**What and for whom**
A massage robot: a six-axis collaborative arm on a hand-pushed cabinet, giving percussion massage. Clinics and massage studios order it from a catalogue to relieve therapists of repetitive work. It is a premium product, but not priced like hospital equipment.

**What it must do**
- Treat a client who lies on a couch 700 mm wide and 800 mm high, out to 500 mm ahead of the cabinet.
- Press with up to 100 N and strike at least 15 times a second, with strength set separately from rate.
- Without its massage head, carry 5 kg at the tool flange. Joints rated 180 deg/s; tool below 250 mm/s near a client.
- Let a standing operator set the screen's tilt over at least 25 degrees.

**Size and handling**
- Parked: at most 750 mm wide and 1,800 mm high, to pass clinic doors.
- At most 130 kg; one person pushes it.
- Parked, it stands on a 10 degree slope and takes a 150 N push at 1.5 m.
- Covers take 250 N from someone leaning on them.

**Safety and care**
- A stop within reach on either side.
- The arm must not drop when power fails; one person can then free the client.
- The part touching skin comes off by hand for washing. Wear parts in the striking mechanism need no tools.

**Must fit**
- Mains 230 V, IEC 60320 C14, 900 W at most.
- Tool flange ISO 9409-1-50-4-M6.
- Bought touch screen: 376 x 248 mm, 2.2 kg, VESA 75.

**Making it**
- 100 a year, by a builder of small-series machines.
- Tooling money covers small injection moulds, none the size of a cabinet.
- Joints must be built and tried on a bench before they enter the arm.

The designer's answer:

**What the couch asks of the arm**

Three cases size the machine: the arm held out over the client, 100 N on the tip, and somebody pushing the parked cart. A portal over the couch would be stiff, but with its two columns outside 700 mm of couch it is over 750 mm wide, and would have to go through doors end-on. An arm folds over its own cabinet, so I take the arm.

Its links are 425 and 395 mm. I set the shoulder 1,078 mm over the floor and lean the base axis 30 degrees forward. The shoulder lies 152 mm up that axis from the arm's seat, so the lean brings it 76 mm forward. With the head 500 mm ahead of the cabinet, the masses and levers from the shoulder are: upper arm 9.5 kg at 0.116 m, forearm 3.7 at 0.327, two wrist links of 1.8 at 0.423 and 0.528, head 2.4 at 0.588. Together they ask 53 N m. With an upright base the same point would ask about 62. The price is that the base joint now carries weight too, about half the shoulder's moment when the arm swings sideways.

**Two joint sizes**

Base, shoulder and elbow get a size 25 strain wave reducer, rated 67 N m with a peak of 150; the three wrist joints get a size 17, rated 24 and 40. One size throughout would mean fewer different parts. But the bought pieces of a large drive weigh 1.8 kg more, and three of them at the wrist add 24 N m at the shoulder: 77 N m, over its rating.

The axes at that working point:
- Base: about half the shoulder's moment, against 67 N m.
- Shoulder: 53 N m; a 100 N push on the tip acts upward and relieves it.
- Elbow: about 20 N m by weight, and about as much the other way under full pressure.
- Wrist 1: 100 N x 0.208 m = 21 N m, against 24. This joint sets the small size.
- Wrist 2: 100 N x 0.103 m = 10 N m with the head turned sideways. Wrist 3 sees only the drag of a stroke.

Ratio 100 turns the motors' 1.4 and 0.5 N m into 140 and 50 N m before losses. At 180 deg/s they run at 3,000 rpm. The large brake's 2.4 N m holds 240 N m at the output, and springs close it without power. Crossed rollers inside each reducer carry the tilting load.

Reducer, motor, bearing, brake and encoders stack along one axis on a motor can, which slides into its housing from the output end. So a drive runs on the bench before it meets the arm. The housings are tees in A356, sand cast round one core and milled at three ends; a die-casting tool would not pay at 100 to 300 of each a year. The upper arm is a 92 x 3 mm tube of 6061 between turned flanges. Even 150 N m bends it with only 8 MPa, so stiffness, not strength, chose it.

**Getting blows to the tip**

An electric crank has a fixed stroke, so strength would change only with rate, and its motor would hang on the flange. I throw a projectile with air instead: pressure sets the strength, a valve the rate, and the compressor stays in the cabinet.

The projectile is 5.94 mm across and 20 long, about 4.3 g, with a travel of 104 mm. At 4 bar the air pushes with 11.3 N and does at most 1.2 J of work; I reckon on about 20 m/s. It strikes a hardened transmitter held between two O-rings, which passes the blow through a silicone tip. Air driven ahead of the projectile fills a chamber round the guide tube and throws it back, so there is no spring to tire.

The barrel is its own hand nut, M22 x 1.5. It comes off with guide tube and projectile inside, without opening the head. The damper that catches the projectile is bonded to the guide tube's upper end and comes out with it; bonded into the head, it could not be changed by hand. The projectile goes into the tube from the other end. The tip snaps behind a nose ring and peels off for washing. The ring screws into the barrel by hand, M27 x 1.5, as three screws there would put the transmitter's O-rings out of reach without a tool. Between flange and head sits a bought force sensor for 200 N and 20 N m; full pressure at 103 mm asks 10 N m, and the drag of a stroke comes on top.

**Wires inside, air outside**

Power and data run from board to board through the hollow joints. Two 6 mm air tubes would fill the wrists' 13 mm bore, so air tubes and the head's leads climb the arm in a 34 mm hose with a loop at base and elbow. That costs travel: the controller limits the base to 90 degrees right, and wrist 3 to 120 each way. To the left the base ends at 30 degrees, where the shoulder's housing nears the cabinet's rim.

**A narrow cart under a long arm**

The frame is welded S235: an 8 mm base plate, four 30 x 30 x 3 posts, a 4 mm top plate, and a 15 mm seat for the arm on two 8 mm cheeks. Transformer, tank and compressor stand low, supplies and controllers on two folded shelves above. A 7.5 kg steel block at the rear left helps to balance arm and screen.

Two bars of 60 x 15 mm, welded under the base plate, carry the castors 275 mm from the middle. Screwed into the plate itself, 190 to 210 mm out, the castors would let a push of 150 N tip the cart. Their studs end flush with the bars, so that the shells come off over them.

The shells are 4 mm ABS, vacuum formed. Injection moulds of this size are ruled out, and folded sheet can't follow the rounded corners cheaply. Each shell hangs on pegs in the frame's plates; four screws from inside hold the front and sides, two from outside the door. Air enters through filters in the door, passes down over the equipment and leaves through two side fans.

The screen stands on a bent 32 mm mast. A knob clamps its tilt, and a pin in a slot ends it.

**Putting it together and opening it again**

Frame and castors come first, then the low equipment and the loaded shelves. Four M8 screws hold the arm's foot to its seat. The arm is joined from the base joint outward on the bench, set on that foot with ten radial M4 screws and plugged into the controller. The head follows, then the joint caps once the bus is threaded, then screen and shells. For service the door lifts off, and a joint comes apart after two set screws free its encoders.

**Check against the brief**

- Reach: met straight ahead, with 53 of 67 N m at 500 mm. Off to the side the shoulder's rating ends the reach sooner. To the left the base stops at 30 degrees, so the cart must be parked with the client more to its right. How much of a client's length one parking place covers is still to be worked out, and the buyer must be asked whether moving the cart during a treatment will do.
- 100 N: met by the joints for a straight push, with wrist 1 the tightest. With the drag of a stroke on top it is to be tested, as is the force limit.
- Striking: designed for 20 blows a second, with the strength set by air pressure alone; to be tested.
- 5 kg payload: met close in. At the working distance the bare arm with its tool flange and 5 kg already asks about 67 N m, all of the shoulder's rating. Missed as a lasting load at full stretch: about 122 N m is over the rating, though under the peak. The controller forbids it, but the miss stays open: either the shoulder gets a larger drive, or the buyer agrees to a payload that falls with reach. This is still to be settled.
- 180 deg/s and the 250 mm/s limit: to be tested.
- Screen tilt: met, 33 degrees.
- Parked width up to 726 mm over the swivelled wheels, height about 1,620: met.
- Mass: about 123 kg by estimate, 8 of them in the castor bars, only 7 inside 130, so not shown until it is weighed. One-person pushing is to be tested.
- Slope: the centre of mass lies about 630 mm up and 223 mm inside the wheels, so I estimate tipping at 19 degrees parked: met. Whether the castors' brakes hold it at 10 is to be tested. With the arm at its furthest allowed sideways reach about 165 mm are left, and it falls to about 14.
- 150 N at 1.5 m: met by estimate, to be checked once the cart is weighed. With the castors under the base plate the righting moment would be about 178 N m sideways, and 178 / 1.5 = 119 N. Forward, with the centre of mass about 196 mm behind the front wheels, 115 x 9.81 x 0.196 = 221 N m would hold 147 N. The bars put the castors at least 65 mm further out on each side, and the front pair 30 mm further forward. Without counting the bars' own weight, 178 + 115 x 9.81 x 0.065 = 251 N m holds 167 N sideways, and 115 x 9.81 x 0.226 = 255 N m holds 170 N forward. The wheels swivel well past the skirt, up to 363 mm from the middle, which stays within 750 mm of width but may catch a foot. That hazard is unsolved: the castors need toe guards, which aren't in the model yet.
- 250 N on the covers: to be tested. I expect the middle of a side to give about 10 mm.
- Stops: met, one on each side, 792 mm above the floor.
- Power failure: the brakes close by spring; I expect the tip to sink about 2 mm. A button in the head opens them from a battery, and one person then lifts the arm with about 130 N. Both to be tested.
- Washing and wear parts: met. The tip, the projectile and the guide tube with its damper come out by hand, and so do the transmitter's O-rings once the nose ring is unscrewed. Whether the blows loosen that ring is to be tested.
- Mains: the inlet fits. The supplies and compressor add up to 600 + 150 + 200 = 950 W at full load, before losses, so 900 W holds only if the controller shares out the drives' power. It caps them at 900 - 150 - 200 = 550 W, less whatever the losses turn out to be, and quick moves may become slower; to be tested.
- Tool flange: four M6 on a 50 mm circle, the 31.5 mm pilot and the 6 mm dowel hole fit. The rim is 80 mm where the standard has 63, so for tools that centre on it the flange must get a 63 mm step.
- VESA 75: met, with four M4 screws at 75 x 75 mm.
- Joints tried on a bench: met, as each is complete with its drive board before it enters the arm.
- Tooling and cost: not costed. Moulds, castings and bought drives must be priced before release.

design.py (build123d, millimetres) builds the pieces and their assembly, and ends with product, the parts list, where each made piece names the folder of its shop programs. Its other words: bodies: what moves as one, the first standing still; joins: how the copies of a body hold; joints: a tree, each at 0 in the pose drawn; stops: copies that meet at the end of a range; couples: gears, screws, belts and cables; cables: drawn only; order: each copy with the way it comes from, and how far; show: about six seconds of the product at work; yearly: how many are made in a year; spec: the ratings, loads, sizes and flows of such a product; drives: what moves each axis; tools: tool points with their payload. Part 1 of 5:

FILE: design.py
"""Massage robot: a six-axis collaborative arm with an air-driven percussion head, on a wheeled cabinet."""
from collections import defaultdict
from functools import cache
from math import asin, atan2, cos, degrees, hypot, radians, sin, sqrt, tan
from types import SimpleNamespace as Sizes

from build123d import *


# ---- Arm: axes and pose
TILT = 30  # the base axis leans forward
SHOULDER_Y, SHOULDER_Z = -177, 1078  # where J1 and J2 cross
FOOT_TO_SHOULDER, UPPER_ARM, FOREARM, TO_FLANGE = 152, 425, 395, 100
ELBOW_OFFSET = 128
SHOULDER_ANGLE, ELBOW_ANGLE, WRIST_ANGLE = -73, 112.5, 20.5
PARK = 4  # the controller parks the shoulder this much further forward, where the elbow leaves a finger 30 to the screen at any tilt

# ---- The two joint modules. z runs from the output to the cap, x out of the side port, from the middle of the tee.
LARGE = Sizes(
    name="Large", d=125, wall=4.5, mouth=-67, top=87, seam=53, pitch=150, root=116, blend=4,
    band=10, collar=25, collar_r=90, cap_wall=3, cap_edge=6, cap_r=51, cap_m=3, cap_screws=(35, 55), rib=6, badge=(40, 57, 15), facet=48,
    neck=119, band_bore=116.5, spigot=110, spigot_end=-80, rim=92, port_bore=100, radial_n=10, radial_m=4, radial_l=10, radial_tap=(6.8, 7.9), lug=13.5,
    gear=25, od=115, ft=9, pcd=102, n=12, m=4, nose=90, body=90, depth=27.5, rise=21, out=-74, out_d=76, out_pcd=57,  # size 25 strain wave unit, its input end made to order
    shaft=35, bore=29, in_d=45, in_pcd=38, in_m=3, in_n=6, flange_l=20, out_l=12, plate=6,
    can=94, can_t=4, ring=12, stator=85, stack=13, coil=5.5, gap_d=63, rotor=51, hub=20, hub_l=25, lift=3, back_wall=9,
    journal=30, bearing=(30, 42, 7), washer=(41.6, 35, 0.5, 2), hollow=22, flat=1, tube=20, tube_bearing=(20, 27, 4), track_hub=38,  # bearings 6806 and 6704
    brake=68, brake_h=20, brake_pcd=60, brake_m=3, brake_l=25, post_r=39, post_m=3, posts=(35, 10), track=48, board=88,
    wire=2, riser=(49.5, 14), motor_plug=39)
SMALL = Sizes(
    name="Small", d=82, wall=4, mouth=-47, top=64, seam=37, pitch=105, root=76, blend=3,
    band=9, collar=17, collar_r=55, cap_wall=2.5, cap_edge=4, cap_r=33, cap_m=2.5, cap_screws=(25, 40), rib=4, badge=(26, 37, 10), facet=31,
    neck=77, band_bore=75.4, spigot=70, spigot_end=-60, rim=60, port_bore=62, radial_n=8, radial_m=3, radial_l=8, radial_tap=(6.5, 7.5), lug=6,
    gear=17, od=76, ft=7, pcd=70, n=12, m=3, nose=58, body=60, depth=23, rise=19, out=-56, out_d=48, out_pcd=40,  # flat size 17 strain wave unit, its input end made to order
    shaft=24, bore=19, in_d=32, in_pcd=27, in_m=2.5, in_n=6, flange_l=16, out_l=8, plate=4,
    can=64, can_t=3, ring=9, stator=60, stack=10, coil=4.5, gap_d=43, rotor=33, hub=15, hub_l=20, lift=2, back_wall=6.5,
    journal=20, bearing=(20, 27, 4), washer=(26.6, 22.6, 0.3, 1.2), hollow=16, flat=0.5, tube=15, tube_bearing=(15, 21, 4), track_hub=28,  # bearings 6704 and 6702
    brake=46, brake_h=10, brake_pcd=40, brake_m=2.5, brake_l=16, post_r=26, post_m=2.5, posts=(22, 8), track=34, board=68,
    wire=1.6, riser=(31.2, 14), motor_plug=27.5)
SEAM_SLANT, SEAM_GAP, PCB, CAP_DRAFT, BREATHER, BEAD, FACET_SLANT = 15, 0.5, 1.6, 0.75, 2.5, 5, 30
GASKET, BAND_LIP, BAND_GROOVE = (1.5, 1), 0.25, 0.3  # the cap's gasket, free and fitted; how far the band's lip is pressed back
FIT, SLIP, TIGHT, SLIDING = 0.04, 0.08, 0.012, 0.02  # on the diameter: pilots, seats in the castings, a bearing's tight ring and its loose one
POST_ANGLES, BRAKE_ANGLES, CAP_ANGLES = (0, 120, 240), (60, 180, 300), (45, 135, 225, 315)
LEAD_ANGLE, PROBE_ANGLE = 180, 297  # the leads of the motor and of its thermistor through the back wall
FLAT_ANGLE, BRAKE_LEAD_ANGLE, READER_LEAD_ANGLE = 270, 75, 96  # the rotor shaft's flat, the plugs of brake and reader
DISC_FLOAT, DISC_PLAY = 0.7, 0.06  # the brake's disc slides this far each way on the flat, and meets a friction face after 0.3
TUBE_WALL, TUBE_PLAY, LEAD_IN, RELIEF = 1, 0.01, 0.4, 0.2  # relief: the rotor shaft is this much thinner beyond its bearing
DRIVE_PIN, NECK_PIN, LINK_PIN, CROSS_PIN, CROSS_PLAY = (3, 10), (4, 6), (4, 8), (6, 12), 0.02  # dowels that clock each part to the next
PIN_TIGHT = 0.02  # a through hole that alone keeps its dowel is reamed this much under size
for j in (LARGE, SMALL):  # heights along the axis, stacked from the reducer's output face
    j.r = j.d / 2
    j.seat = j.out + j.rise
    j.ledge = j.seat + j.can_t
    j.back = j.seat + j.depth
    j.input = j.back + 6
    j.rotor_z = j.input + j.lift
    j.stack_z = j.rotor_z + 2
    j.wall_z = j.input + j.hub + j.in_m + 3
    j.brake_z = j.wall_z + j.back_wall
    j.washer_z = j.brake_z - 1.5 - j.washer[3]
    j.bearing_z = j.washer_z - j.bearing[2]
    j.brake_top = j.brake_z + j.brake_h
    j.flat_z, j.hub_z = j.brake_top - 7, j.brake_top + 0.5
    j.reader_z = j.brake_z + j.posts[0]
    j.shaft_end = j.reader_z - 6.5
    j.track_z = (j.reader_z - 3.5, j.reader_z - 1)
    j.tube_bearing_z = j.track_z[1] - j.tube_bearing[2]
    j.board_z = j.reader_z + PCB + j.posts[1]
    j.board_hole = j.tube - 1
    j.tube_z = (j.out - j.plate - 3, j.reader_z + PCB + 5)
    j.neck_z = (j.mouth - SEAM_GAP - j.band, j.mouth - SEAM_GAP)
    j.radial_z = sum(j.neck_z) / 2
    j.port = j.pitch + j.neck_z[1]
    j.screw_z = j.top - j.cap_m - 0.5
    j.spot = 3 * j.cap_m + 0.3
    j.lugs = [(j.cap_r * cos(radians(a)), j.cap_r * sin(radians(a)), j.screw_z - j.cap_screws[cos(radians(a)) < 0] + 2.4 * j.cap_m) for a in CAP_ANGLES]
    j.bus_plugs = {"port": [(j.riser[0] - 16, j.riser[1]), (j.riser[0] - 10, -j.riser[1])],  # mouths of the power and the signal plug on the board
                   "tube": [(0, -j.board_hole / 2 - 10.5), (j.board_hole / 2 + 4, 0)]}

# ---- Links
LINK_FACE, LINK_CONE, LINK_PCD, LINK_PILOT, LINK_SPIGOT, LINK_GRIP = 73, 28, 108, 92, 25, 8
LINK_PIN_DEPTH = LINK_PIN[1] / 2 + 1
LINK_HOLES = [a + s for a in (0, 90, 180, 270) for s in (-14, 14)]
ARM_TUBE, ARM_WALL, FORE_TUBE, FORE_COLLAR, FORE_BORE = 92, 3, 78, 81, 72
ELBOW_END, ELBOW_D, ELBOW_SPIGOT, SEAM_RING, COLLAR_END = 72, 82, 28, (76, 2.5), 120
PLUG_FLANGE, PLUG_SPIGOT, SEAM_STEP = 5, 22, 1.5  # the step that carries the seam ring
TUBE_GAP = 0.5  # a link's tube ends this far from each shoulder, so that its cross pins alone set the link's length; epoxy fills the gap
FOOT_D, FOOT_T, FOOT_PCD, FOOT_WAIST, FOOT_LIP, FOOT_BORE = 149, 14, 132, 116, 6, 104
FOOT_PINS = [(0, FOOT_PCD / 2), (FOOT_PCD / 2, 0)]
TOOL_D, TOOL_T, TOOL_PCD, TOOL_PILOT, TOOL_STEP = 80, 14, 50, 31.5, -71  # ISO 9409-1-50-4-M6
TOOL_PIN_DEPTH = 7  # the standard's 6 H7 is blind, so that flange and sensor shut their dowel in
HOSE, HOSE_OFF, HOSE_ANGLE, CLAMP_W, CLAMP_T = 34, 68, 46, 14, 3
ARM_CLAMPS, FORE_CLAMP, FORE_HOSE_OFF, FORE_HOSE_ANGLE = (175, 263), 135, 61, 100

# ---- Head, from the middle of the tool flange: z up, the barrel toward -y
SENSOR_D, SENSOR_H, BRACKET_H, TONGUE_W, TONGUE_T, TONGUE_ROOT = 80, 35, 20, 56, 14, -42
SENSOR_BOLTS, SENSOR_GRIP, BRACKET_GRIP, POCKET, POCKET_FLOOR = (60, 26), 12, 9, 50, 6
SENSOR_PINS, SENSOR_PILOT, SENSOR_PLUG = [(0, 32), (0, -32)], 3, (8, 6, 10, 20)  # M8 plug in the pilot: thread and its length, body and its length
BARREL_Y, BARREL_D, BARREL_BULGE, BARREL_L = -103, 44, 52, 110
NOSE_D, NOSE_L, NOSE_RIM, NOSE_GROOVE = 35, 10, 39, (2.5, 4.5)  # the soft tip's bead lies in a groove behind the nose ring: its width at the floor and at the rim
BARREL_THREAD, BARREL_PILOT, THREAD_RELIEF = (22, 1.5, 9), (24, 6), (19.7, 3)  # M22 x 1.5: the barrel screws onto the breech by hand
CHAMBER, CHAMBER_L, GUIDE, GUIDE_BORE, SHOT_L = BARREL_THREAD[0] - BARREL_THREAD[1], 104, 10, 6, 20
NOSE_THREAD = (27, 1.5, 6)  # M27 x 1.5: the nose ring screws into the barrel by hand
ANVIL_D, ANVIL_T, ANVIL_TIP, ANVIL_SEAT, NOSE_RING, O_ROOM = 20, 4, 14, 21, 6, 2.5
RETURN_D, STEM, AIR_WAY, AIR_TUBE = 2.5, 5, 3, 6
CHAMBER_SEAL, VALVE_SEAL, SEAL_LEAD = (27.2, 2.6), (7.3, 1.15), 0.4  # seats of O-rings 24 x 2 and 4 x 1.5, squeezed 19 and 23 %
DAMPER_BORE, DAMPER_T, DAMPER_SQUEEZE, MAGNET = 4, 3, 0.5, (8, 3)  # the damper seals and holds down the guide tube and catches the projectile; the magnet keeps it there
GUIDE_STOP, BLEED, BLEED_MOUTH, BLEED_LAND = 8, 0.4, 3, 2  # the shoulder under the guide tube; the hole that lets the air that blows by out of the chamber
BREECH_H, BREECH_PCD, BREECH_MOUTH, VALVE, VALVE_SCREWS = 20, 35, 13, (16, 36, 39), [(0, -13), (0, 13)]
TIP_D, TIP_L, TIP_DOME = 43, 21, 3
TIP_STRETCH = 0.8  # the tip's bores are this much smaller than nose and ring
COVER_W, COVER_BACK, COVER_SEAM, COVER_TOP, COVER_T, COVER_EDGE = 82, -57, -37, 53, 2.5, 9
TRAY_FRONT, TRAY_REAR, COLLAR_D, COLLAR_Z, POD, POD_Y, POD_Z = -60, -73, 60, -72, (62, 62), -28, -92
TRAY_EDGE, POD_EDGE, POD_SLANT = 2, 5, 9
RELEASE_AT, RELEASE_HOLE = (-79, -2), 19.2  # y and z of the brake release button's 19 mm panel hole, in the cover's left side
COVER_SCREWS, COVER_SUNK, TRAY_SCREWS = [(s * 34, -90) for s in (-1, 1)], 6, [(s * 34, 0) for s in (-1, 1)]
LOUVRE_Y, LOUVRE_Z, LOUVRE_PITCH, LOUVRE_SLANT = -85, 30, 6.6, 33
CAMERA, CAMERA_SCREWS, CAMERA_LEAD, LEAD_HOLE = (42, 42, 34), [(s * 10, -18) for s in (-1, 1)], (0, -64), 16  # the hole passes a USB-C plug
SLEEVE, SLEEVE_END, TIE, TIE_PITCH = 17, (8, BARREL_Y + 10, 98), (2.5, 1), 7
BRACKET_Z = -SENSOR_H - BRACKET_H
TONGUE_Z = BRACKET_Z + TONGUE_T
NOSE_Z = BRACKET_Z - BARREL_L - NOSE_L
PILOT_Z = BRACKET_Z - BARREL_PILOT[1]  # where the barrel's thread begins
THREAD_Z = (PILOT_Z + 0.5 - THREAD_RELIEF[1], PILOT_Z + 0.5 - THREAD_RELIEF[1] - BARREL_THREAD[2])  # on the breech
TAPPED_Z, MOUTH_Z = THREAD_Z[1] - 3, TONGUE_Z + 5  # the ends of the barrel's thread and of the breech's wide mouth
ANVIL_Z = NOSE_Z + O_ROOM  # underside of the transmitter's flange, between two squeezed O-rings
GUIDE_Z = (ANVIL_Z + ANVIL_T + 4, TONGUE_Z + 11.5)
DAMPER_Z = (GUIDE_Z[1] - DAMPER_SQUEEZE, GUIDE_Z[1] - DAMPER_SQUEEZE + DAMPER_T)
RETURN_Z = BRACKET_Z - CHAMBER_L + 2  # air ahead of the projectile goes into the chamber here, and drives it back
SHOT_Z = RETURN_Z + 3  # where it strikes, with these holes still open
STROKE = DAMPER_Z[0] - SHOT_Z - SHOT_L

# ---- Cabinet: each pair is (at the skirt, at the rim)
SKIRT, RIM, SHELL = 132, 934, 4
FRONT, HALF, BOW, CORNER = (-308, -288), (277.5, 257), (800, 520), (120, 135)
SEAM_Y, SPLAY, REAR_CORNER, PANEL_HALF, GAP = -124, 1, 85, 205, 0.8
REAR = [(SKIRT, 324), (270, 320.5), (305, 274), (795, 218), (845, 251.2), (RIM, 249)]  # height, rear face
LIGHT_W, LIGHT_Z = 31, (407, 728)
STOP_Y, STOP_Z, STOP_HOLE, STOP_TAB = -116, 792, 22.3, 33  # 22 mm panel hole
VENT_Y, VENT_Z, VENT_ROWS, VENT_PITCH, VENT_W, VENT_BAR = 49, 280, 6, 8, 3, 6
VENT_DASHES = (34, 26, 18, 12, 7)  # from the middle outward
INTAKES, INTAKE_CUT = [(s * 80, 682) for s in (-1, 1)], (125, 125, 9)  # in the door, above the upper shelf: the standard cut-out of a 148 filter
FIXTURE_HOLES = [(s * 67, s * 67) for s in (-1, 1)]  # at two corners of each, under the filter's flange: the door is screwed down by these to be routed
FILTER, FILTER_MAT, FILTER_BARB = (148, 5, 20), (117, 10), 0.7  # its flange's width and thickness, and the depth behind it
DECK_T, MOUND_Y, MOUND_Z, MOUND_TOP, MOUND_FOOT, DECK_HOLE = 3, -138, 1011, (86, 84), (253, 360), (134, 122)
GLAND_AT, GLAND_LEAN, STUB, STUB_WALL = (130, -20, 972), 24, 38, 4
GLAND_THREAD, GLAND_CORE = (32, 1.5, 14), (30.5, 20)  # M32 x 1.5
CASTORS = [(-275, -277, 17), (275, -277, 17), (-275, 275, 5), (275, 275, 5)]  # stem x, y and swivel
WHEEL, WHEEL_W, CASTOR_W, TRAIL, STEM_D, STEM_Z = 100, 17, 75, 30, 54, 111

# ---- Frame and equipment
BASE_Z, BASE_T, TOP_Z, TOP_T, PLATE_GAP = 134, 8, 876, 4, 10
CASTOR_BAR = (60, 15)  # flat steel under the base plate, as thick as the castors' studs are long, so that the shells pass over them
CASTOR_FACE = BASE_Z - CASTOR_BAR[1]
TOP_WINDOWS = [((-73, 85), (152, 234)), ((90, 124), (100, 134)), ((0, -212), (160, 70)), *(((s * 209, 20), (36, 112)) for s in (-1, 1)), *(((s * 126, -197), (52, 52)) for s in (-1, 1))]
POST, POST_WALL, POST_X, POST_Y, CROSS_Y = 30, 3, 170, (-185, 150), (-140, -58)
WEIGHT, WEIGHT_X, WEIGHT_Y = (150, 80, 80), -143, 210  # the counterweight lies at the rear on the left, opposite arm and screen
SHELVES, SHELF, SHELF_T, SHELF_LIP = (410, 620), (366, 290), 2, 18
SHELF_Y = sum(POST_Y) / 2
SEAT, SEAT_T, SEAT_BORE, CHEEK_X, CHEEK_T, CHEEK_L = (170, 152), 15, 50, 76, 8, 110
BLOCK, BLOCK_HOLE, PILLAR = (32, 25, 20), 22, 16
PEG, PEG_OUT, PEG_HOLE, LIFT, SLIDE = (8, 24), 6, 8.5, 7, 12  # front shell and door lift off their pegs; the side shells slide back out of bayonet slots
STAY_Z, STAY_T, STAY_FRONT, STAY_WINDOW = 596, 2, -168, (-42, 118, 224)  # holds the shells at mid height; its window for the air tubes: from y, to y, out to x
FRONT_LAP, FRONT_LAP_Z, TONGUE = (30, 2), (168, 757), 10  # square tube along a side shell's front edge, and how far it reaches behind the front shell
REAR_LAP, REAR_LAP_Z = (36, 12), (340, 760)  # bevelled bar along its rear edge, half of it behind the door
SKIRT_SEAL, SKIRT_SLOT_Y = 14, -105  # the free thickness of the foam strip round the base plate; the side shells' lowest pegs
PILOT = (3.3, 15)  # for a 4.2 tapping screw
PILLARS = {  # the deck that each kind carries, and where it stands
    "Nose": ("Front", [(100, -243), (-100, -243)]), "Front": ("Front", [(210, -160), (-210, -160)]),
    "Side": ("Rear", [(225, -110), (-225, -110)]), "Middle": ("Rear", [(25, 115)]), "Rear": ("Rear", [(215, 95), (-215, 95), (150, 200), (-150, 200), (0, 225)])}
FORK, FORK_T, FORK_GAP = (22, 32, 30), 8, 34  # backs the shell round a stop button: ahead of it, behind it, below it
CABLE_HOLE = 28
DRAIN_PORTS, DRAIN_VENT = [(20, -15), (7, 28)], ((-10, -24), 12)  # on the evaporator: tank's and filter bowl's; its vent pipe goes down through the base plate
FAN, FAN_T, FAN_PITCH, FAN_X, ANGLE_T, ANGLE_FOOT, FAN_ANGLE = 80, 25, 71.5, 255, 2, 36, (250, 200)
FAN_SEAL = (244, 110, 12, 25)  # foam frame from the fan's angle to the shell, round the vents: length, height, width, free thickness
INLET_Z, INLET_ANGLE, INLET_CUT = 200, (120, 90), (27.5, 47.5)  # IEC 60320 C14 with switch and fuse
DOOR_SCREWS = [(s * 45, 224) for s in (-1, 1)]
FLOOR, STAY_TOP = BASE_Z + BASE_T, STAY_Z + STAY_T
LOWER_SHELF, UPPER_SHELF = (z + SHELF_T for z in SHELVES)
UNITS = {  # size, place, and the pitch of the screws under it
    "Transformer": ((150, 150, 85), (-70, 85, FLOOR), (100, 100)),
    "Inrush limiter": ((40, 90, 60), (-175, 40, FLOOR), (0, 60)),
    "Air tank": ((250, 100, 125), (0, -185, FLOOR), (150, 0)),
    "Drain valve": ((40, 40, 70), (110, 25, FLOOR), (0, 24)),
    "Evaporator": ((90, 80, 55), (105, 120, FLOOR), (60, 0)),
    "Drive supply": ((124, 225, 41), (-85, -20, LOWER_SHELF), (50, 150)),
    "Control supply": ((97, 159, 30), (35, 13, LOWER_SHELF), (77, 117)),
    "Backup battery": ((110, 70, 100), (65, -118, LOWER_SHELF), (80, 0)),
    "Air regulator": ((50, 80, 120), (122, 52, LOWER_SHELF), (0, 50)),
    "Arm controller": ((180, 245, 45), (-58, -30, UPPER_SHELF), (140, 200)),
    "Computer": ((105, 115, 52), (95, 35, UPPER_SHELF), (0, 75)),
    "Safety relay": ((45, 100, 110), (62, -100, UPPER_SHELF), (0, 70)),
    "Network switch": ((45, 90, 95), (122, -105, UPPER_SHELF), (0, 60))}
UNIT_SCREWS = {name: (4, 8 if at[2] == FLOOR else 6) for name, (_, at, _) in UNITS.items()}  # thread, and how far the screw goes in
UNIT_SCREWS |= {"Drive supply": (4, 4), "Control supply": (3, 2)}  # a longer screw could touch live parts
PUMP_AT, PUMP_FEET, BUFFER, TERMINAL = (0, -62), (190, 90), 20, 9.5
TANK_INLET, TANK_BOSS, TANK_THREAD = (60, 0), (22, 4), (13.16, 1.337, 9)  # G1/4: diameter, pitch and length
CHECK_BODY, CHECK_PORT, PUMP_HOSE = (19, 28), (14, 16), 8  # the check valve's hexagon and its push-in port, across and long
ARM_PLUG, ARM_PLUG_AT = (23, 10, 26, 60), (0, sum(CROSS_Y) / 2)  # M23 on the controller: thread and its length, body and its length

# ---- Screen
SCREEN, SCREEN_AT, SCREEN_TURN, SCREEN_TILT = (376, 248, 13), (141, 274, 1264), -20, -27
HUMP, HUMP_Y, HUMP_Z, VESA, VESA_Y = (292, 160), -26, -40, 75, 8  # VESA 75
HUMP_KNEE, HUMP_BEVEL, PORT_COVER = -26, 18, (76, 20)
PIVOT_Z, KNOB, VESA_PLATE, VESA_T, LUG = -70, 30, 92, 5, (12, 34)
VESA_WAIST, VESA_ARC, VESA_SMALL = 70, 45, 50  # the bracket's hollow edges, and its holes for VESA 50
LUG_END = PIVOT_Z - 11
TILT_RANGE, TILT_PIN, TILT_SLOT = (-8, 25), (6, 11), 4  # the stop pin's diameter and its radius from the pivot
MAST, MAST_WALL, MAST_BACK, MAST_LEAN, MAST_BEND, KNUCKLE = 32, 2, 265, 58, 80, (21, 15, 25)
SOCKET, MAST_EXIT = (45, 6, 50), (50, 18)  # the pipe under the top plate that the mast stands in; the hole that passes the screen's USB-C plug
SOCKET_SCREWS = (10, 40)  # heights of the set screws that take up its play

# ---- Cut edges that a hand meets
EDGE_BREAK = 0.4

# ---- Screws: pitch, head diameter, key, clearance hole
METRIC = {2.5: (0.45, 4.5, 2, 2.9), 3: (0.5, 5.5, 2.5, 3.4), 4: (0.7, 7, 3, 4.5),
          5: (0.8, 8.5, 4, 5.5), 6: (1, 10, 5, 6.6), 8: (1.25, 13, 6, 9), 12: (1.75, 18, 10, 13.5)}
CLINCH = {3: (4.2, 6.3, 1.5), 4: (5.4, 7.9, 2)}  # self-clinching nuts: hole, body, height
UP, CUT = (Align.CENTER, Align.CENTER, Align.MIN), Mode.SUBTRACT
FLIP, Z_TO_X = Rot(180, 0, 0), Rot(0, 90, 0)


def frame(origin=(0, 0, 0), x=(1, 0, 0), z=(0, 0, 1)):
    return Plane(origin, x_dir=x, z_dir=z).location


def polar(r, angle):
    return r * cos(radians(angle)), r * sin(radians(angle))


def bolt_circle(d, n, start=0):
    return [polar(d / 2, start + 360 * k / n) for k in range(n)]


def bolt_square(x, y):
    return sorted({(sx * x / 2, sy * y / 2) for sx in (-1, 1) for sy in (-1, 1)})


def rod(d, z0, z1, mode=Mode.ADD):
    with Locations((0, 0, min(z0, z1))):
        Cylinder(d / 2, abs(z1 - z0), align=UP, mode=mode)


def slab(x, y, z0, z1, mode=Mode.ADD):
    with Locations((0, 0, min(z0, z1))):
        Box(x, y, abs(z1 - z0), align=UP, mode=mode)


def holes(points, d, z0, z1):
    with Locations(*points):
        rod(d, z0, z1, CUT)


def tapped(points, m, face, depth):
    """Blind threads from the face, upward if depth is positive; the core hole runs three pitches on."""
    pitch = METRIC[m][0]
    holes(points, m, face, face + depth)
    holes(points, m - pitch, face, face + depth + 3 * pitch * (1 if depth > 0 else -1))


def turned(outline, mode=Mode.ADD):
    """Revolves (radius, height) points about z."""
    with BuildSketch(Plane.XZ, mode=Mode.PRIVATE) as section:
        with BuildLine():
            Polyline(*outline, close=True)
        make_face()
    revolve(section.sketch, Axis.Z, mode=mode)


def ring_part(outer, inner, z0, z1):
    with BuildPart() as ring:
        rod(outer, z0, z1)
        rod(inner, z0, z1, CUT)
    return ring.part


# ======== Standard screws
def key_socket(key, z0, z1):
    with BuildSketch(Plane.XY.offset(z0), mode=Mode.PRIVATE) as socket:
        RegularPolygon(key / 2, 6, major_radius=False)
    extrude(socket.sketch, amount=z1 - z0, mode=CUT)


def make_cap_screw(m, length):
    _, head, key, _ = METRIC[m]
    with BuildPart() as screw:
        rod(m, -length, 0)
        rod(head, 0, m)
        key_socket(key, 0.45 * m, m)
    return screw.part


def make_sunk_screw(m, length):
    with BuildPart() as screw:
        turned([(0, 0), (1.12 * m, 0), (m / 2, -0.62 * m), (m / 2, -length), (0, -length)])
        key_socket(m / 2 + 0.5, -0.45 * m, 0)
    return screw.part


def make_button_screw(m, length):
    with BuildPart() as screw:
        turned([(0, -length), (m / 2, -length), (m / 2, 0), (0.95 * m, 0), (0.95 * m, 0.1 * m), (0.8 * m, 0.3 * m), (0.4 * m, 0.55 * m), (0, 0.55 * m)])
        key_socket(m / 2 + 0.5, 0.2 * m, m)
    return screw.part


def make_set_screw(m, length):
    with BuildPart() as screw:
        rod(m, -length, 0)
        key_socket(m / 2, -0.45 * m, 0)
    return screw.part


def make_clinch_nut(m):
    shank, body, height = CLINCH[m]
    with BuildPart() as nut:
        rod(body, 0, height)
        rod(shank, -0.9, 0)
        rod(m, -0.9, height, CUT)
    return nut.part


def make_standoff(m, length):
    with BuildPart() as post:
        with BuildSketch():
            RegularPolygon(0.9 * m, 6, major_radius=False)
        extrude(amount=length)
        rod(m, -STUD[m], 0)
        rod(m, length - min(length - 1, 7), length, CUT)
    return post.part


STUD = {3: 6, 2.5: 4}


def make_dowel(d, length):
    with BuildPart() as pin:
        rod(d, 0, length)
        chamfer(pin.edges().filter_by(GeomType.CIRCLE), min(0.5, d / 10))
    return pin.part


def make_wave_washer(outer, inner, t, height):
    """Three waves, at its working height."""
    wave = (height - t) / 2
    with BuildPart() as washer:
        rims = [Edge.make_spline([(*polar(d / 2, a), wave + wave * cos(radians(3 * a))) for a in range(0, 360, 10)], periodic=True) for d in (inner, outer)]
        extrude(Face.make_surface_from_curves(*rims), amount=t, dir=(0, 0, 1))
    return washer.part


def make_o_ring(bore, cord):
    with BuildPart() as ring:
        Torus((bore + cord) / 2, cord / 2)
    return ring.part


# ======== Joint module: made pieces
def radial_places(j, radius):
    """Round the neck that takes a joint's output flange, z pointing outward."""
    return [Rot(0, 0, (k + 0.5) * 360 / j.radial_n) * Pos(radius, 0, j.radial_z) * Z_TO_X for k in range(j.radial_n)]


def neck_pin_place(j):
    """The inner end of the dowel in a neck's wall, which runs in the slot of the flange."""
    return Pos(j.neck / 2 - 0.2 - NECK_PIN[1], 0, j.radial_z) * Z_TO_X


def radial_holes(j, at=Location()):
    with Locations(*[at * place for place in radial_places(j, j.neck / 2 + 0.2)]):
        CounterSinkHole(METRIC[j.radial_m][3] / 2, 1.12 * j.radial_m + 0.4, (j.neck - j.spigot) / 2 + 1, 90)
    with Locations(at * neck_pin_place(j)):
        rod(NECK_PIN[0], 0, NECK_PIN[1] + 1, CUT)


def radial_taps(j):
    with Locations(*radial_places(j, (j.spigot - SLIP) / 2)):
        rod(j.radial_m, -j.radial_tap[0], 1, CUT)
        rod(j.radial_m - METRIC[j.radial_m][0], -j.radial_tap[1], 1, CUT)
    with BuildSketch(neck_pin_place(j) * Pos(0, 0, -0.3), mode=Mode.PRIVATE) as slot:
        SlotCenterPoint((j.band, 0), (0, 0), NECK_PIN[0] + 0.1)
    extrude(slot.sketch, amount=NECK_PIN[1], mode=CUT)


def socket(j, at=Location()):
    """The neck under a seam band: bored for the output flange, with its ring of countersunk holes."""
    with Locations(at):
        add(ring_part(j.d + 10, j.neck, j.neck_z[0], j.neck_z[1] + 1), mode=CUT)
        rod(j.spigot, j.spigot_end, j.neck_z[1], CUT)
        with Locations((0, 0, j.neck_z[1] - 0.5)):
            Cone(j.spigot / 2, j.spigot / 2 + 0.5, 0.5, align=UP, mode=CUT)
    radial_holes(j, at)


ZERO_MARK = Pos(LARGE.r - 0.6, 0, LARGE.neck_z[0] - 5) * Z_TO_X  # the screw beside a large joint's band that marks its zero
ZERO_TAP, ZERO_SPOT = (6.8, 7.6), 7


def zero_mark(at):
    with Locations(at * ZERO_MARK):
        rod(3, -ZERO_TAP[0], 0, CUT)
        rod(ZERO_SPOT, 0.5, 10, CUT)
        rod(3 - METRIC[3][0], -ZERO_TAP[1], 0, CUT)
        with Locations((0, 0, -0.62 * 3)):
            Cone(1.5, 1.12 * 3 + 1, 0.62 * 3 + 1, align=UP, mode=CUT)


def port_frame(j):
    """The frame of the joint whose output sits in this housing's side port."""
    return frame((j.pitch, 0, 0), x=(0, 0, 1), z=(1, 0, 0))


def seam_plane(j, above=0):
    return Plane(Pos(0, 0, j.seam + above) * Rot(0, -SEAM_SLANT, 0))


def collar(j):
    """The raised saddle round a housing's mouth."""
    with BuildPart() as saddle:
        with Locations(Pos(-j.r / 8, 0, j.mouth + j.collar - j.collar_r) * Rot(90, 0, 0)):
            for end in (-j.d, j.d):
                drafted(2 * j.collar_r + 3, 0, end, 1.5)
        rod(j.d + 2, j.mouth - 6, j.top, Mode.INTERSECT)
    return saddle.part


@cache
def tee(j_name, port, stock=0):
    """The outside of a housing, with stock on its three ends."""
    j = MODULES[j_name]
    with BuildPart() as body:
        rod(j.d, j.mouth - 20, j.top + 20)
        with Locations(Z_TO_X * Rot(0, 0, 180)):
            Cone(j.root / 2, j.r, j.pitch + j.neck_z[0], align=UP)
            rod(j.d, j.pitch + j.neck_z[0], j.port + 10)
        fillet([e for e in body.edges() if e.geom_type == GeomType.BSPLINE], j.blend)
        add(collar(j))
        split(bisect_by=seam_plane(j, stock), keep=Keep.BOTTOM)
        split(bisect_by=Plane.XY.offset(j.mouth - stock), keep=Keep.TOP)
        split(bisect_by=Plane.YZ.offset(port + stock), keep=Keep.BOTTOM)
    return body.part


def tee_room(j, port, stock=0, past=1):
    """The cored inside of a housing: stock stays on the seats, past runs out of the three ends."""
    room, floor, web = j.r - j.wall, j.ledge + j.ring, port - 14
    pocket, ring = j.od / 2 + 0.25 - stock, j.can / 2 - stock
    with BuildPart() as branch:
        with Locations(Z_TO_X):
            rod(j.root - 2 * j.wall - 2, 0, web)
        split(bisect_by=Plane.XY.offset(floor + 2), keep=Keep.TOP)
        with Locations(Z_TO_X):
            rod(j.port_bore if port == j.port else LINK_PILOT - 2 * stock, web, port + past)
    with BuildPart() as core:
        turned([(0, j.mouth - past), (pocket, j.mouth - past), (pocket, j.ledge - stock), (ring, j.ledge - stock), (ring, floor),
                (max(room - 2, (j.pcd + j.m) / 2 + 0.3), floor), (room, floor + 4), (room, j.top + past), (0, j.top + past)])
        add(branch.part)
        for x, y, z in j.lugs:  # lugs for the cap's screws, cast 1 high and spot-faced
            with BuildSketch(Pos(x, y, z + 1) * Rot(0, 0, degrees(atan2(y, x)))):
                Circle(1.5 * j.cap_m)
                Polygon((0, -1.2 * j.cap_m), (10, -2 * j.cap_m), (10, 2 * j.cap_m), (0, 1.2 * j.cap_m), align=None)
            extrude(amount=-j.lug - 1, mode=CUT)
    return core.part


def lead_in(d, z, way=1):
    """Chamfers the mouth of a bore that runs from z upward, or downward with way = -1."""
    with Locations((0, 0, z + way * 0.25)):
        Cone(*(d / 2 + 0.5, d / 2)[::way], 0.5, mode=CUT)


def make_housing(j, link=False):
    """A tee casting. Its port takes the next joint's output flange or, with link, the upper arm's flange."""
    port = LINK_FACE if link else j.port
    with BuildPart() as housing:
        add(tee(j.name, port))
        add(tee_room(j, port), mode=CUT)
        lead_in(j.can, j.ledge)
        holes(bolt_circle(j.pcd, j.n, 180 / j.n), j.m, j.ledge, j.ledge + j.ring + 2)
        holes([(j.pcd / 2, 0)], DRIVE_PIN[0] + 0.1, j.ledge, j.ledge + j.ring + 2)
        for x, y, z in j.lugs:
            holes([(x, y)], j.cap_m, z - j.lug, z)
            holes([(x, y)], j.spot, z, z + 2)
        if link:
            with Locations(Z_TO_X):
                tapped([polar(LINK_PCD / 2, a) for a in LINK_HOLES], 4, port, -9)
                holes([(LINK_PCD / 2, 0)], LINK_PIN[0] + 0.1, port - LINK_PIN_DEPTH, port)
                lead_in(LINK_PILOT, port, -1)
        else:
            socket(j, port_frame(j))
        if j is LARGE:
            zero_mark(port_frame(j))
    return housing.part


def drafted(d, z0, z1, degrees_in, mode=Mode.ADD):
    """A round that narrows from z0 to z1."""
    radii = (d / 2, d / 2 - abs(z1 - z0) * tan(radians(degrees_in)))
    with Locations((0, 0, min(z0, z1))):
        Cone(*(radii if z1 > z0 else radii[::-1]), abs(z1 - z0), align=UP, mode=mode)


def breather_place(j):
    return Pos(0, 0, j.top - 2.5 * j.cap_edge) * Rot(0, 0, -80) * Z_TO_X


def facet_plane(j, under=0):
    """The bevel of a cap's top, on the side of the port."""
    return Plane(Pos(j.facet, 0, j.top) * Rot(0, FACET_SLANT, 0) * Pos(0, 0, -under))


def make_cap(j, breather=True):
    """Its pillars stand on the lugs, and so set the squeeze of the gasket under its bead."""
    low = j.seam - j.r * tan(radians(SEAM_SLANT)) - 3
    with BuildPart() as bead:
        rod(j.d + 3, 0, j.top + 10)
        split(bisect_by=seam_plane(j, GASKET[1]), keep=Keep.TOP)
        split(bisect_by=seam_plane(j, GASKET[1] + BEAD), keep=Keep.BOTTOM)
        fillet(bead.edges().filter_by(GeomType.ELLIPSE), 1)
    with BuildPart() as cap:
        drafted(j.d + 1.2, low, j.top, CAP_DRAFT)
        fillet(cap.edges().sort_by(Axis.Z)[-1], j.cap_edge)
        split(bisect_by=facet_plane(j), keep=Keep.BOTTOM)
        split(bisect_by=seam_plane(j, GASKET[1] + BEAD / 2), keep=Keep.TOP)
        add(bead.part)
        with BuildPart(mode=CUT) as room:
            drafted(j.d + 1.2 - 2 * j.cap_wall, low, j.top - j.cap_wall, CAP_DRAFT)
            fillet(room.edges().sort_by(Axis.Z)[-1], j.cap_edge - j.cap_wall)
            split(bisect_by=facet_plane(j, j.cap_wall), keep=Keep.BOTTOM)
        centre, radius, edge = j.badge
        with BuildSketch(mode=Mode.PRIVATE) as badge:  # a plain segment of a circle
            with Locations((centre, 0)):
                Circle(radius)
            split(bisect_by=Plane.YZ.offset(edge), keep=Keep.BOTTOM)
        with BuildSketch(Plane.XY.offset(j.top)):  # grooves round the badge
            with GridLocations(j.rib, 0, 19, 1):
                Rectangle(j.rib / 2, j.d)
            Circle(j.r - j.cap_edge - 1, mode=Mode.INTERSECT)
            split(bisect_by=Plane.YZ.offset(j.facet - j.rib / 3), keep=Keep.BOTTOM)
            add(badge.sketch, mode=CUT)
            with Locations(*[lug[:2] for lug in j.lugs]):
                Circle(2 * j.cap_m, mode=CUT)
        extrude(amount=-0.7, mode=CUT)
        for x, y, z in j.lugs:
            with Locations((x, y, 0)):
                drafted(2.7 * j.cap_m, j.top - 1, z, 0.6)
                drafted(3.2 * j.cap_m, j.top - 1, j.screw_z - 2, 1)
                drafted(METRIC[j.cap_m][3], j.screw_z, z, -0.6, CUT)
                drafted(METRIC[j.cap_m][1] + 0.9, j.top, j.screw_z, 1, CUT)
        if breather:
            with Locations(breather_place(j)):
                rod(BREATHER, j.r - 5, j.r + 1, CUT)
    return cap.part


def gasket_plan(j):
    with BuildSketch(mode=Mode.PRIVATE) as outline:
        for d, mode in ((j.d, Mode.ADD), (j.d - 2 * j.wall + 1, CUT)):
            SlotOverall(d / cos(radians(SEAM_SLANT)), d, mode=mode)
    return outline.sketch


def make_gasket(j):
    with BuildPart() as gasket:
        extrude(gasket_plan(j), amount=GASKET[0])
    return gasket.part


def make_band(j):
    """Hides the radial screws; its lip rubs on the housing and seals the seam."""
    r, (low, high), lip = j.r - 0.3, (j.neck_z[0], j.neck_z[1] - 0.2), j.mouth + BAND_LIP
    grooves = [(r - deep, low + j.band * k / 3 + up) for k in (1, 2) for deep, up in ((0, -0.4), (BAND_GROOVE, 0), (0, 0.4))]
    with BuildPart() as band:
        turned([(j.band_bore / 2, low), (r, low), *grooves, (r, high), (r - 0.3, lip), (r - 1, lip), (r - 1.8, high), (j.band_bore / 2, high)])
    return band.part


def output_flange_outline(j):
    r, end, face, hub, seat = (j.spigot - SLIP) / 2, j.spigot_end, j.neck_z[1] - 0.5, j.tube / 2 + 2, (j.tube + FIT - TUBE_PLAY) / 2
    lip, stop, recess = j.tube / 2 - TUBE_WALL, j.tube_z[0], j.out - 1.5
    return [(lip + 0.6, stop - 1), (hub, stop - 1), (hub, end), (r - 0.5, end), (r, end + 0.5), (r, face), (j.rim / 2, face),
            (j.rim / 2, j.out + 2), (j.out_d / 2 + FIT / 2, j.out + 2), (j.out_d / 2 + FIT / 2, j.out), (j.shaft / 2 + 1, j.out),
            (j.shaft / 2 + 1, recess), (seat + LEAD_IN, recess), (seat, recess - LEAD_IN), (seat, stop), (lip, stop), (lip, stop - 0.4)]


def output_pin(j):
    return polar(j.out_pcd / 2, 180 / j.n)


def make_output_flange(j):
    with BuildPart() as flange:
        turned(output_flange_outline(j))
        holes(bolt_circle(j.out_pcd, j.n), METRIC[j.m][3], j.spigot_end, j.out)
        holes([output_pin(j)], DRIVE_PIN[0] - PIN_TIGHT, j.spigot_end, j.out)
        radial_taps(j)
    return flange.part


def make_cable_tube(j):
    return ring_part(j.tube - TUBE_PLAY, j.tube - 2 * TUBE_WALL, *j.tube_z)


def motor_can_outline(j):
    r, top, stator, pilot = (j.can - SLIP) / 2, j.stack_z + j.stack, (j.stator + FIT) / 2, (j.body + FIT) / 2
    bearing, lip, floor = (j.bearing[1] + SLIDING) / 2, j.washer[1] / 2 + 0.5, j.washer_z + j.washer[3]
    step = [(stator, j.back + 1), (stator + 0.5, j.back + 0.5), (pilot, j.back + 0.5)] if pilot > stator else []
    return [(pilot + 0.5, j.seat), (j.od / 2, j.seat), (j.od / 2, j.ledge), (r, j.ledge), (r, j.brake_z - 1), (r - 1, j.brake_z),
            (lip, j.brake_z), (lip, floor), (bearing, floor), (bearing, j.wall_z + LEAD_IN), (bearing + LEAD_IN, j.wall_z),
            (j.stator / 2 - 1, j.wall_z), (j.stator / 2 - 1, top), (stator, top), *step, (pilot, j.seat + 0.5)]


def lead_holes(j):
    """For the motor's leads and for its thermistor's, and their diameter."""
    d = round(2.4 * j.wire, 1)
    return [polar((j.brake + d) / 2, a) for a in (LEAD_ANGLE, PROBE_ANGLE)], d


def make_motor_can(j):
    with BuildPart() as can:
        turned(motor_can_outline(j))
        holes(bolt_circle(j.pcd, j.n, 180 / j.n), METRIC[j.m][3], j.seat, j.ledge)
        holes([polar(j.brake_pcd / 2, a) for a in BRAKE_ANGLES], j.brake_m, j.wall_z, j.brake_z)
        holes([polar(j.post_r, a) for a in POST_ANGLES], j.post_m, j.wall_z, j.brake_z)
        holes([(j.pcd / 2, 0)], DRIVE_PIN[0] - PIN_TIGHT, j.seat, j.ledge)
        holes(*lead_holes(j), j.wall_z, j.brake_z)
    return can.part


def rotor_shaft_outline(j):
    seat, journal, stub, hub, end = (j.rotor - 0.03) / 2, (j.journal + TIGHT) / 2, (j.journal - RELIEF) / 2, j.input + j.hub, j.shaft_end
    lip, shoulder = max(j.rotor, j.in_d) / 2 + 2, j.journal / 2 + 1
    return [(j.hollow / 2, j.input), (j.in_d / 2 + FIT / 2, j.input), (j.in_d / 2 + FIT / 2, j.input - 3), (lip, j.input - 3), (lip, j.rotor_z),
            (seat, j.rotor_z), (seat, hub - LEAD_IN), (seat - LEAD_IN, hub), (shoulder, hub), (shoulder, j.bearing_z), (journal, j.bearing_z), (journal, j.washer_z),
            (stub, j.washer_z + 0.5), (stub, end - LEAD_IN), (stub - LEAD_IN, end), (j.hollow / 2, end)]


def flat_place(j):
    """On the flat that drives the brake's disc, under the encoder hub's set screw, z pointing outward."""
    return Rot(0, 0, FLAT_ANGLE) * Pos((j.journal - RELIEF) / 2 - j.flat, 0, (j.hub_z + j.shaft_end) / 2) * Z_TO_X


def flat_cut(j, clear=0):
    with Locations(Rot(0, 0, FLAT_ANGLE) * Pos((j.journal - RELIEF) / 2 - j.flat + clear + 1, 0, 0)):
        slab(2, j.journal, j.flat_z, j.shaft_end, CUT)


def make_rotor_shaft(j):
    with BuildPart() as shaft:
        turned(rotor_shaft_outline(j))
        holes(bolt_circle(j.in_pcd, j.in_n), METRIC[j.in_m][3], j.input, j.input + j.hub)
        flat_cut(j)
    return shaft.part


def encoder_hub_outline(j):
    """It stops on the rotor shaft's end, and carries the motor's encoder ring outside and the cable tube's bearing inside."""
    r, bore, bearing, low, (step, top) = j.track_hub / 2, (j.journal - RELIEF + SLIDING) / 2, (j.tube_bearing[1] - TIGHT) / 2, j.hub_z, j.track_z
    seat, rib, shoulder = r - 2 - FIT / 2, j.hollow / 2 + 1, j.tube_bearing[1] / 2 - 0.8
    return [(bore + LEAD_IN, low), (r, low), (r, step), (seat, step), (seat, top - LEAD_IN), (seat - LEAD_IN, top), (bearing + LEAD_IN, top), (bearing, top - LEAD_IN),
            (bearing, j.tube_bearing_z), (shoulder, j.tube_bearing_z), (shoulder, j.shaft_end + 1), (rib, j.shaft_end + 1), (rib, j.shaft_end), (bore, j.shaft_end), (bore, low + LEAD_IN)]


def make_encoder_hub(j):
    with BuildPart() as hub:
        turned(encoder_hub_outline(j))
        with Locations(flat_place(j)):
            rod(2.5, 0, 6, CUT)
    return hub.part


def board_notches(j):
    """(x, y, radius): round the cap's pillars, and where the bus comes up from the port."""
    notches = [(x, y, 1.35 * j.cap_m + 1) for x, y, _ in j.lugs] + [(j.riser[0] + 2, s * j.riser[1], 6.5) for s in (-1, 1)]
    return [(x, y, r) for x, y, r in notches if hypot(x, y) - r < j.board / 2]


def make_drive_board(j):
    """Seen from the side of its parts, which faces the motor."""
    with BuildPart() as board:
        rod(j.board, 0, PCB)
        rod(j.board_hole, 0, PCB, CUT)
        holes([on_board(*polar(j.post_r, a)) for a in POST_ANGLES], j.post_m + 0.2, 0, PCB)
        for x, y, r in board_notches(j):
            holes([on_board(x, y)], 2 * r, 0, PCB)
    return board.part


def on_board(x, y):
    return -y, -x


# ======== Joint module: bought pieces
def make_reducer_case(j):
    with BuildPart() as case:
        rod(j.nose, j.out + 2.5, j.seat - j.ft)
        rod(j.body, j.seat, j.back)
        chamfer([case.edges().filter_by(GeomType.CIRCLE).sort_by(Axis.Z)[k] for k in (0, -1)], 0.8)
        rod(j.od, j.seat - j.ft, j.seat)
        holes([(j.pcd / 2, 0)], DRIVE_PIN[0] + 0.2, j.seat - j.ft, j.seat)  # the pilot centres it; the dowel only lines up the screw holes
        holes(bolt_circle(j.pcd, j.n, 180 / j.n), METRIC[j.m][3], j.seat - j.ft, j.seat)
        rod(j.out_d + 0.9, j.out, j.seat - 2, CUT)
        rod(j.shaft + 0.9, j.out, j.back, CUT)
    return case.part


def make_reducer_output(j):
    with BuildPart() as disc:
        rod(j.out_d, j.out, j.seat - 2.3)
        chamfer(disc.edges().filter_by(GeomType.CIRCLE), 0.5)
        holes(bolt_circle(j.out_pcd, j.n), j.m, j.out, j.out + 2 * j.m)
        holes([output_pin(j)], DRIVE_PIN[0] + FIT, j.out, j.out + 7)
        rod(j.shaft + 0.9, j.out, j.seat, CUT)
    return disc.part


def make_wave_generator(j):
    with BuildPart() as shaft:
        rod(j.shaft, j.out - 1, j.input)
        rod(j.in_d, j.back + 0.4, j.input)
        holes(bolt_circle(j.in_pcd, j.in_n), j.in_m, j.input - 5.5, j.input)
        rod(j.bore, j.out - 1, j.input, CUT)
    return shaft.part


def make_stator(j):
    with BuildPart() as stack:
        add(ring_part(j.stator, j.gap_d, j.stack_z, j.stack_z + j.stack))
        with PolarLocations(j.gap_d / 2, 18):  # slot mouths
            slab(2.4, 1.2, j.stack_z, j.stack_z + j.stack, CUT)
    return stack.part


def make_windings(j):
    with BuildPart() as coils:
        for z in (j.stack_z - j.coil, j.stack_z + j.stack):
            add(ring_part(j.stator - 4.4, j.gap_d + 2.6, z, z + j.coil))
    return coils.part


def make_rotor(j):
    with BuildPart() as rotor:
        add(ring_part(j.gap_d - 1.2, j.rotor, j.rotor_z, j.input + j.hub))
        with PolarLocations(j.gap_d / 2 - 0.6, 20):  # between the magnets
            slab(4, 0.5, j.rotor_z, j.input + j.hub, CUT)
    return rotor.part

def make_bearing_ring(sizes, inner):
    bore, outside, width = sizes
    race, balls = (bore + share * (outside - bore) for share in (0.3, 0.7))
    with BuildPart() as ring:
        if inner:
            rod(race, 0, width)
            rod(balls, width / 4, 3 * width / 4)
            rod(bore, 0, width, CUT)
        else:
            rod(outside, 0, width)
            rod(race + 0.6, 0, width, CUT)
            rod(balls + 0.6, width / 4 - SLIDING, 3 * width / 4 + SLIDING, CUT)
    return ring.part


def make_brake(j):
    with BuildPart() as brake:
        add(ring_part(j.brake, j.journal + 7, j.brake_z, j.brake_top))
        rod(j.brake_pcd - 2 * j.brake_m - 1, j.brake_top - 4.3, j.brake_top - 1.7, CUT)  # between armature and plate
        holes([polar(j.brake_pcd / 2, a) for a in BRAKE_ANGLES], METRIC[j.brake_m][3], j.brake_z, j.brake_top)
    return brake.part


def make_brake_disc(j):
    """Its hub has a D bore, and floats between the end of the shaft's flat and the encoder hub, so that the springs clamp it on both faces."""
    with BuildPart() as bore:
        rod(j.journal - RELIEF + DISC_PLAY, j.flat_z, j.shaft_end)
        flat_cut(j, DISC_PLAY / 2)
    with BuildPart() as disc:
        rod(j.journal + 6, j.flat_z + DISC_FLOAT, j.hub_z - DISC_FLOAT)
        rod(j.brake_pcd - 2 * j.brake_m - 2, j.brake_top - 4, j.brake_top - 2)
        add(bore.part, mode=CUT)
    return disc.part


def make_motor_track(j):
    return ring_part(j.track, j.track_hub - 4, *j.track_z)


def track_screw_place(j):
    """On the cable tube, under the set screw of the output's encoder ring, z pointing outward."""
    return Rot(0, 0, 180) * Pos((j.tube - TUBE_PLAY) / 2, 0, j.tube_z[1] - 2) * Z_TO_X


def make_output_track(j):
    """Its sleeve stands on the tube's bearing, which sets the gap to the reader."""
    with BuildPart() as track:
        rod(j.track - 8, j.tube_z[1] - 4, j.tube_z[1])
        rod(j.tube + 1.6, j.track_z[1], j.tube_z[1])
        rod(j.tube + TUBE_PLAY, j.track_z[1], j.tube_z[1], CUT)
        with Locations(track_screw_place(j)):
            rod(2.5, -0.5, j.track, CUT)
    return track.part


def make_reader(j):
    with BuildPart() as reader:
        rod(j.track + 6, j.reader_z, j.reader_z + PCB)
        for a in POST_ANGLES:
            with Locations(Rot(0, 0, a) * Pos((j.post_r + 3) / 2, 0, 0)):
                slab(j.post_r + 3, 8, j.reader_z, j.reader_z + PCB)
        rod(j.tube + 3, j.reader_z, j.reader_z + PCB, CUT)
        holes([polar(j.post_r, a) for a in POST_ANGLES], j.post_m + 0.2, j.reader_z, j.reader_z + PCB)
        with PolarLocations(j.track / 2 - 4, 2, 90):  # each ring has two heads opposite each other, so that run-out cancels
            slab(5, 5, j.reader_z - 0.6, j.reader_z + PCB + 0.6)
    return reader.part


MODULES = {j.name: j for j in (LARGE, SMALL)}


# ======== Links
def neck_outline(j):
    """From the bore's floor over the rim and down the neck, for turned pieces that take an output flange."""
    top = j.neck_z[1]
    return [(j.spigot / 2, j.spigot_end), (j.spigot / 2, top - 0.5), (j.spigot / 2 + 0.5, top), (j.neck / 2, top), (j.neck / 2, j.neck_z[0])]


def foot_outline():
    j, z = LARGE, -FOOT_TO_SHOULDER
    lip = j.neck_z[0] - FOOT_LIP
    return [(FOOT_BORE / 2, z), (FOOT_BORE / 2, j.spigot_end), *neck_outline(j), (j.r - 0.5, j.neck_z[0]), (j.r - 0.5, lip), (FOOT_WAIST / 2, lip - 10),
            (FOOT_WAIST / 2, z + FOOT_T), (FOOT_D / 2 - 1, z + FOOT_T), (FOOT_D / 2, z + FOOT_T - 1), (FOOT_D / 2, z)]


def make_foot():
    with BuildPart() as foot:
        turned(foot_outline())
        holes(bolt_circle(FOOT_PCD, 4, 45), METRIC[8][3], -FOOT_TO_SHOULDER, FOOT_T - FOOT_TO_SHOULDER)
        holes(FOOT_PINS, 8.05, -FOOT_TO_SHOULDER, FOOT_T - FOOT_TO_SHOULDER)
        radial_holes(LARGE)
    return foot.part


def link_flange_outline():
    """From the housing's port face, z along the tube."""
    spigot, pilot, end = ARM_TUBE / 2 - ARM_WALL - 0.1, (LINK_PILOT - SLIP) / 2, LINK_CONE + LINK_SPIGOT
    return [(spigot - 3.5, -3), (pilot - 0.5, -3), (pilot, -2.5), (pilot, 0), (LARGE.r, 0), (LARGE.r, 4), (LARGE.r - 3, 9), (ARM_TUBE / 2 + 4, LINK_CONE - 8),
            (ARM_TUBE / 2 + 1, LINK_CONE), (spigot, LINK_CONE), (spigot, end - 1), (spigot - 1, end), (spigot - 3.5, end)]


def cross_pin_place(d, z):
    """The outer end of the dowel that goes through a link's tube into a bonded spigot, z pointing outward."""
    return Rot(0, 0, 180) * Pos(d / 2 - 0.2, 0, z) * Z_TO_X


def cross_hole(place, play=0):
    with Locations(place):
        rod(CROSS_PIN[0] + play, -CROSS_PIN[1], 1, CUT)


FLANGE_PIN, FLANGE_DOWEL = cross_pin_place(ARM_TUBE, LINK_CONE + LINK_SPIGOT / 2), (-LINK_PCD / 2, 0)
FLANGE_MARK = Pos(0, 0, 4.5 - ZERO_MARK.position.Z)  # the flange's rim has the same screw, opposite its dowel


def make_link_flange():
    points = [polar(LINK_PCD / 2, a) for a in LINK_HOLES]
    with BuildPart() as flange:
        turned(link_flange_outline())
        holes(points, METRIC[4][3], 0, LINK_CONE)
        holes(points, 7.5, LINK_GRIP, LINK_CONE)
        holes([FLANGE_DOWEL], LINK_PIN[0], 0, LINK_PIN_DEPTH)
        holes([FLANGE_DOWEL], LINK_PIN[0] - 0.2, 0, LINK_PIN_DEPTH + 1)
        cross_hole(FLANGE_PIN)
        zero_mark(FLANGE_MARK)
    return flange.part


ARM_TUBE_Z = (LINK_FACE + LINK_CONE + TUBE_GAP, UPPER_ARM - LINK_FACE - LINK_CONE - TUBE_GAP)
LINK_ENDS = [Pos(0, 0, LINK_FACE), Pos(0, 0, UPPER_ARM - LINK_FACE) * FLIP]
ARM_PINS = [end * FLANGE_PIN for end in LINK_ENDS]


def make_arm_tube():
    with BuildPart() as tube:
        add(ring_part(ARM_TUBE, ARM_TUBE - 2 * ARM_WALL, *ARM_TUBE_Z))
        for place in ARM_PINS:
            cross_hole(place, CROSS_PLAY)
    return tube.part


ELBOW_FRAME = frame((ELBOW_OFFSET, 0, 0), x=(0, 0, 1), z=(1, 0, 0))
ELBOW_MOUTH = ELBOW_OFFSET + LARGE.neck_z[0]
ELBOW_PIN = cross_pin_place(FORE_COLLAR, ELBOW_END + ELBOW_SPIGOT / 2)
ELBOW_ROWS = [(ELBOW_MOUTH, 0, 0, LARGE.d), (34, 2, 12, 124), (17, 11, 28, 117), (5, 28, 46, 105), (0, 50, 67, 90), (0, ELBOW_END, 90, ELBOW_D)]  # x, z, turn, diameter


def elbow_bend(rows):
    with BuildPart() as bend:
        for x, z, turn, d in rows:
            with BuildSketch(Plane((x, 0, z), x_dir=(sin(radians(turn)), 0, cos(radians(turn))), z_dir=(-cos(radians(turn)), 0, sin(radians(turn))))):
                Circle(d / 2)
        loft()
    return bend.part


def make_elbow():
    j = LARGE
    with BuildPart() as elbow:
        add(elbow_bend(ELBOW_ROWS))
        rod(FORE_BORE - 0.2, ELBOW_END, ELBOW_END + ELBOW_SPIGOT)
        chamfer(elbow.edges().sort_by(Axis.Z)[-1], 1)
        rod(SEAM_RING[0], ELBOW_END, ELBOW_END + SEAM_STEP)
        with Locations(ELBOW_FRAME):
            rod(j.neck, *j.neck_z)
        add(elbow_core(), mode=CUT)
        socket(j, ELBOW_FRAME)
        zero_mark(ELBOW_FRAME)
        cross_hole(ELBOW_PIN)
    return elbow.part


ELBOW_CORE = [(ELBOW_MOUTH - 5, 0, 0, 104), (31, 1, 12, 108), (16, 10, 28, 105), (4, 27, 46, 93), (0, 48, 67, 77), (0, ELBOW_END - 5, 90, FORE_BORE - 10)]


def elbow_core(past=1):
    with BuildPart() as core:
        add(elbow_bend(ELBOW_CORE))
        rod(ELBOW_CORE[-1][3], ELBOW_CORE[-1][1], ELBOW_END + ELBOW_SPIGOT + past)
        with Locations(Z_TO_X):
            rod(ELBOW_CORE[0][3], ELBOW_CORE[0][0], ELBOW_MOUTH + LARGE.band + past)
    return core.part


PLUG_Z = FOREARM - SMALL.pitch - SMALL.neck_z[1]  # the wrist housing's port face, along the forearm
FORE_TUBE_Z = (ELBOW_END + SEAM_STEP + TUBE_GAP, PLUG_Z - SEAM_GAP - PLUG_FLANGE - TUBE_GAP)
PLUG_PIN = cross_pin_place(FORE_TUBE, FORE_TUBE_Z[1] + TUBE_GAP - PLUG_SPIGOT / 2)
PLUG_FRAME = frame((0, 0, FOREARM), x=(0, 0, -1), z=(-1, 0, 0)) * port_frame(SMALL)


def forearm_outline():
    a, b, collar = *FORE_TUBE_Z, COLLAR_END - FORE_TUBE_Z[0]
    return [(FORE_BORE / 2, a), (FORE_COLLAR / 2, a), (FORE_COLLAR / 2, a + collar - 1.5), (FORE_TUBE / 2, a + collar), (FORE_TUBE / 2, b), (FORE_BORE / 2, b)]


def make_forearm_tube():
    with BuildPart() as tube:
        turned(forearm_outline())
        for place in (ELBOW_PIN, PLUG_PIN):
            cross_hole(place, CROSS_PLAY)
    return tube.part


def forearm_plug_outline():
    """In the frame of the wrist housing's port, like an output flange."""
    j, spigot = SMALL, FORE_BORE / 2 - 0.1
    r, face = (j.spigot - SLIP) / 2, j.neck_z[1] + SEAM_GAP
    back = face + PLUG_FLANGE
    end = back + PLUG_SPIGOT
    return [(j.rim / 2, j.spigot_end), (r - 0.5, j.spigot_end), (r, j.spigot_end + 0.5), (r, face), (j.r - EDGE_BREAK, face), (j.r, face + EDGE_BREAK),
            (j.r, back - EDGE_BREAK), (j.r - EDGE_BREAK, back), (spigot, back), (spigot, end - 1), (spigot - 1, end), (j.rim / 2, end)]


def make_forearm_plug():
    with BuildPart() as plug:
        turned(forearm_plug_outline())
        radial_taps(SMALL)
        cross_hole(PLUG_FRAME.inverse() * PLUG_PIN)
    return plug.part


def tool_flange_outline():
    j, z = SMALL, -TO_FLANGE
    return [(6, z + 6), (6, z + TOOL_T), (j.port_bore / 2, z + TOOL_T), (j.port_bore / 2, j.spigot_end), *neck_outline(j), (j.r - 0.3, j.neck_z[0]),
            (j.r - 0.3, TOOL_STEP), (TOOL_D / 2, TOOL_STEP - 0.7), (TOOL_D / 2, z + 0.5), (TOOL_D / 2 - 0.5, z), (TOOL_PILOT / 2, z), (TOOL_PILOT / 2, z + 6)]


TOOL_PIN = (0, TOOL_PCD / 2)


def make_tool_flange():
    with BuildPart() as flange:
        turned(tool_flange_outline())
        holes(bolt_circle(TOOL_PCD, 4, 45), 6, -TO_FLANGE, TOOL_T - TO_FLANGE)
        holes([TOOL_PIN], CROSS_PIN[0], -TO_FLANGE, TOOL_PIN_DEPTH - TO_FLANGE)
        holes([TOOL_PIN], CROSS_PIN[0] - 0.2, -TO_FLANGE, TOOL_PIN_DEPTH + 1 - TO_FLANGE)
        radial_holes(SMALL)
    return flange.part


def make_hose_clamp(tube, off):
    """A band round the link and an eye round the hose, slit through waist and eye so that it opens, and drawn shut by one screw."""
    with BuildPart() as clamp:
        with BuildSketch():
            Circle(tube / 2 + CLAMP_T)
            with Locations((off, 0)):
                Circle(HOSE / 2 + 3)
            with Locations((tube / 2 + 3, 0)):
                Rectangle(16, 26)
            Circle(tube / 2, mode=CUT)
            with Locations((off, 0)):
                Circle(HOSE / 2 + 0.3, mode=CUT)
            Rectangle(off + HOSE, 1.5, align=(Align.MIN, Align.CENTER), mode=CUT)
        extrude(amount=CLAMP_W)
        with Locations(clamp_screw_place(tube)):
            rod(METRIC[3][1] + 0.8, 0, 30, CUT)
            rod(METRIC[3][3], -10, 0, CUT)
            rod(2.4, -24, 0, CUT)
    return clamp.part


def clamp_screw_place(tube):
    return Pos(tube / 2 + 2.4, -10, CLAMP_W / 2) * Rot(90, 0, 0)


def make_tapping_screw(d, length):
    with BuildPart() as screw:
        rod(d, -length, 0)
        rod(1.9 * d, 0, 0.75 * d)
        fillet(screw.edges().sort_by(Axis.Z)[-1], 0.4 * d)
        slab(d, 0.25 * d, 0.35 * d, d, CUT)
        slab(0.25 * d, d, 0.35 * d, d, CUT)
    return screw.part
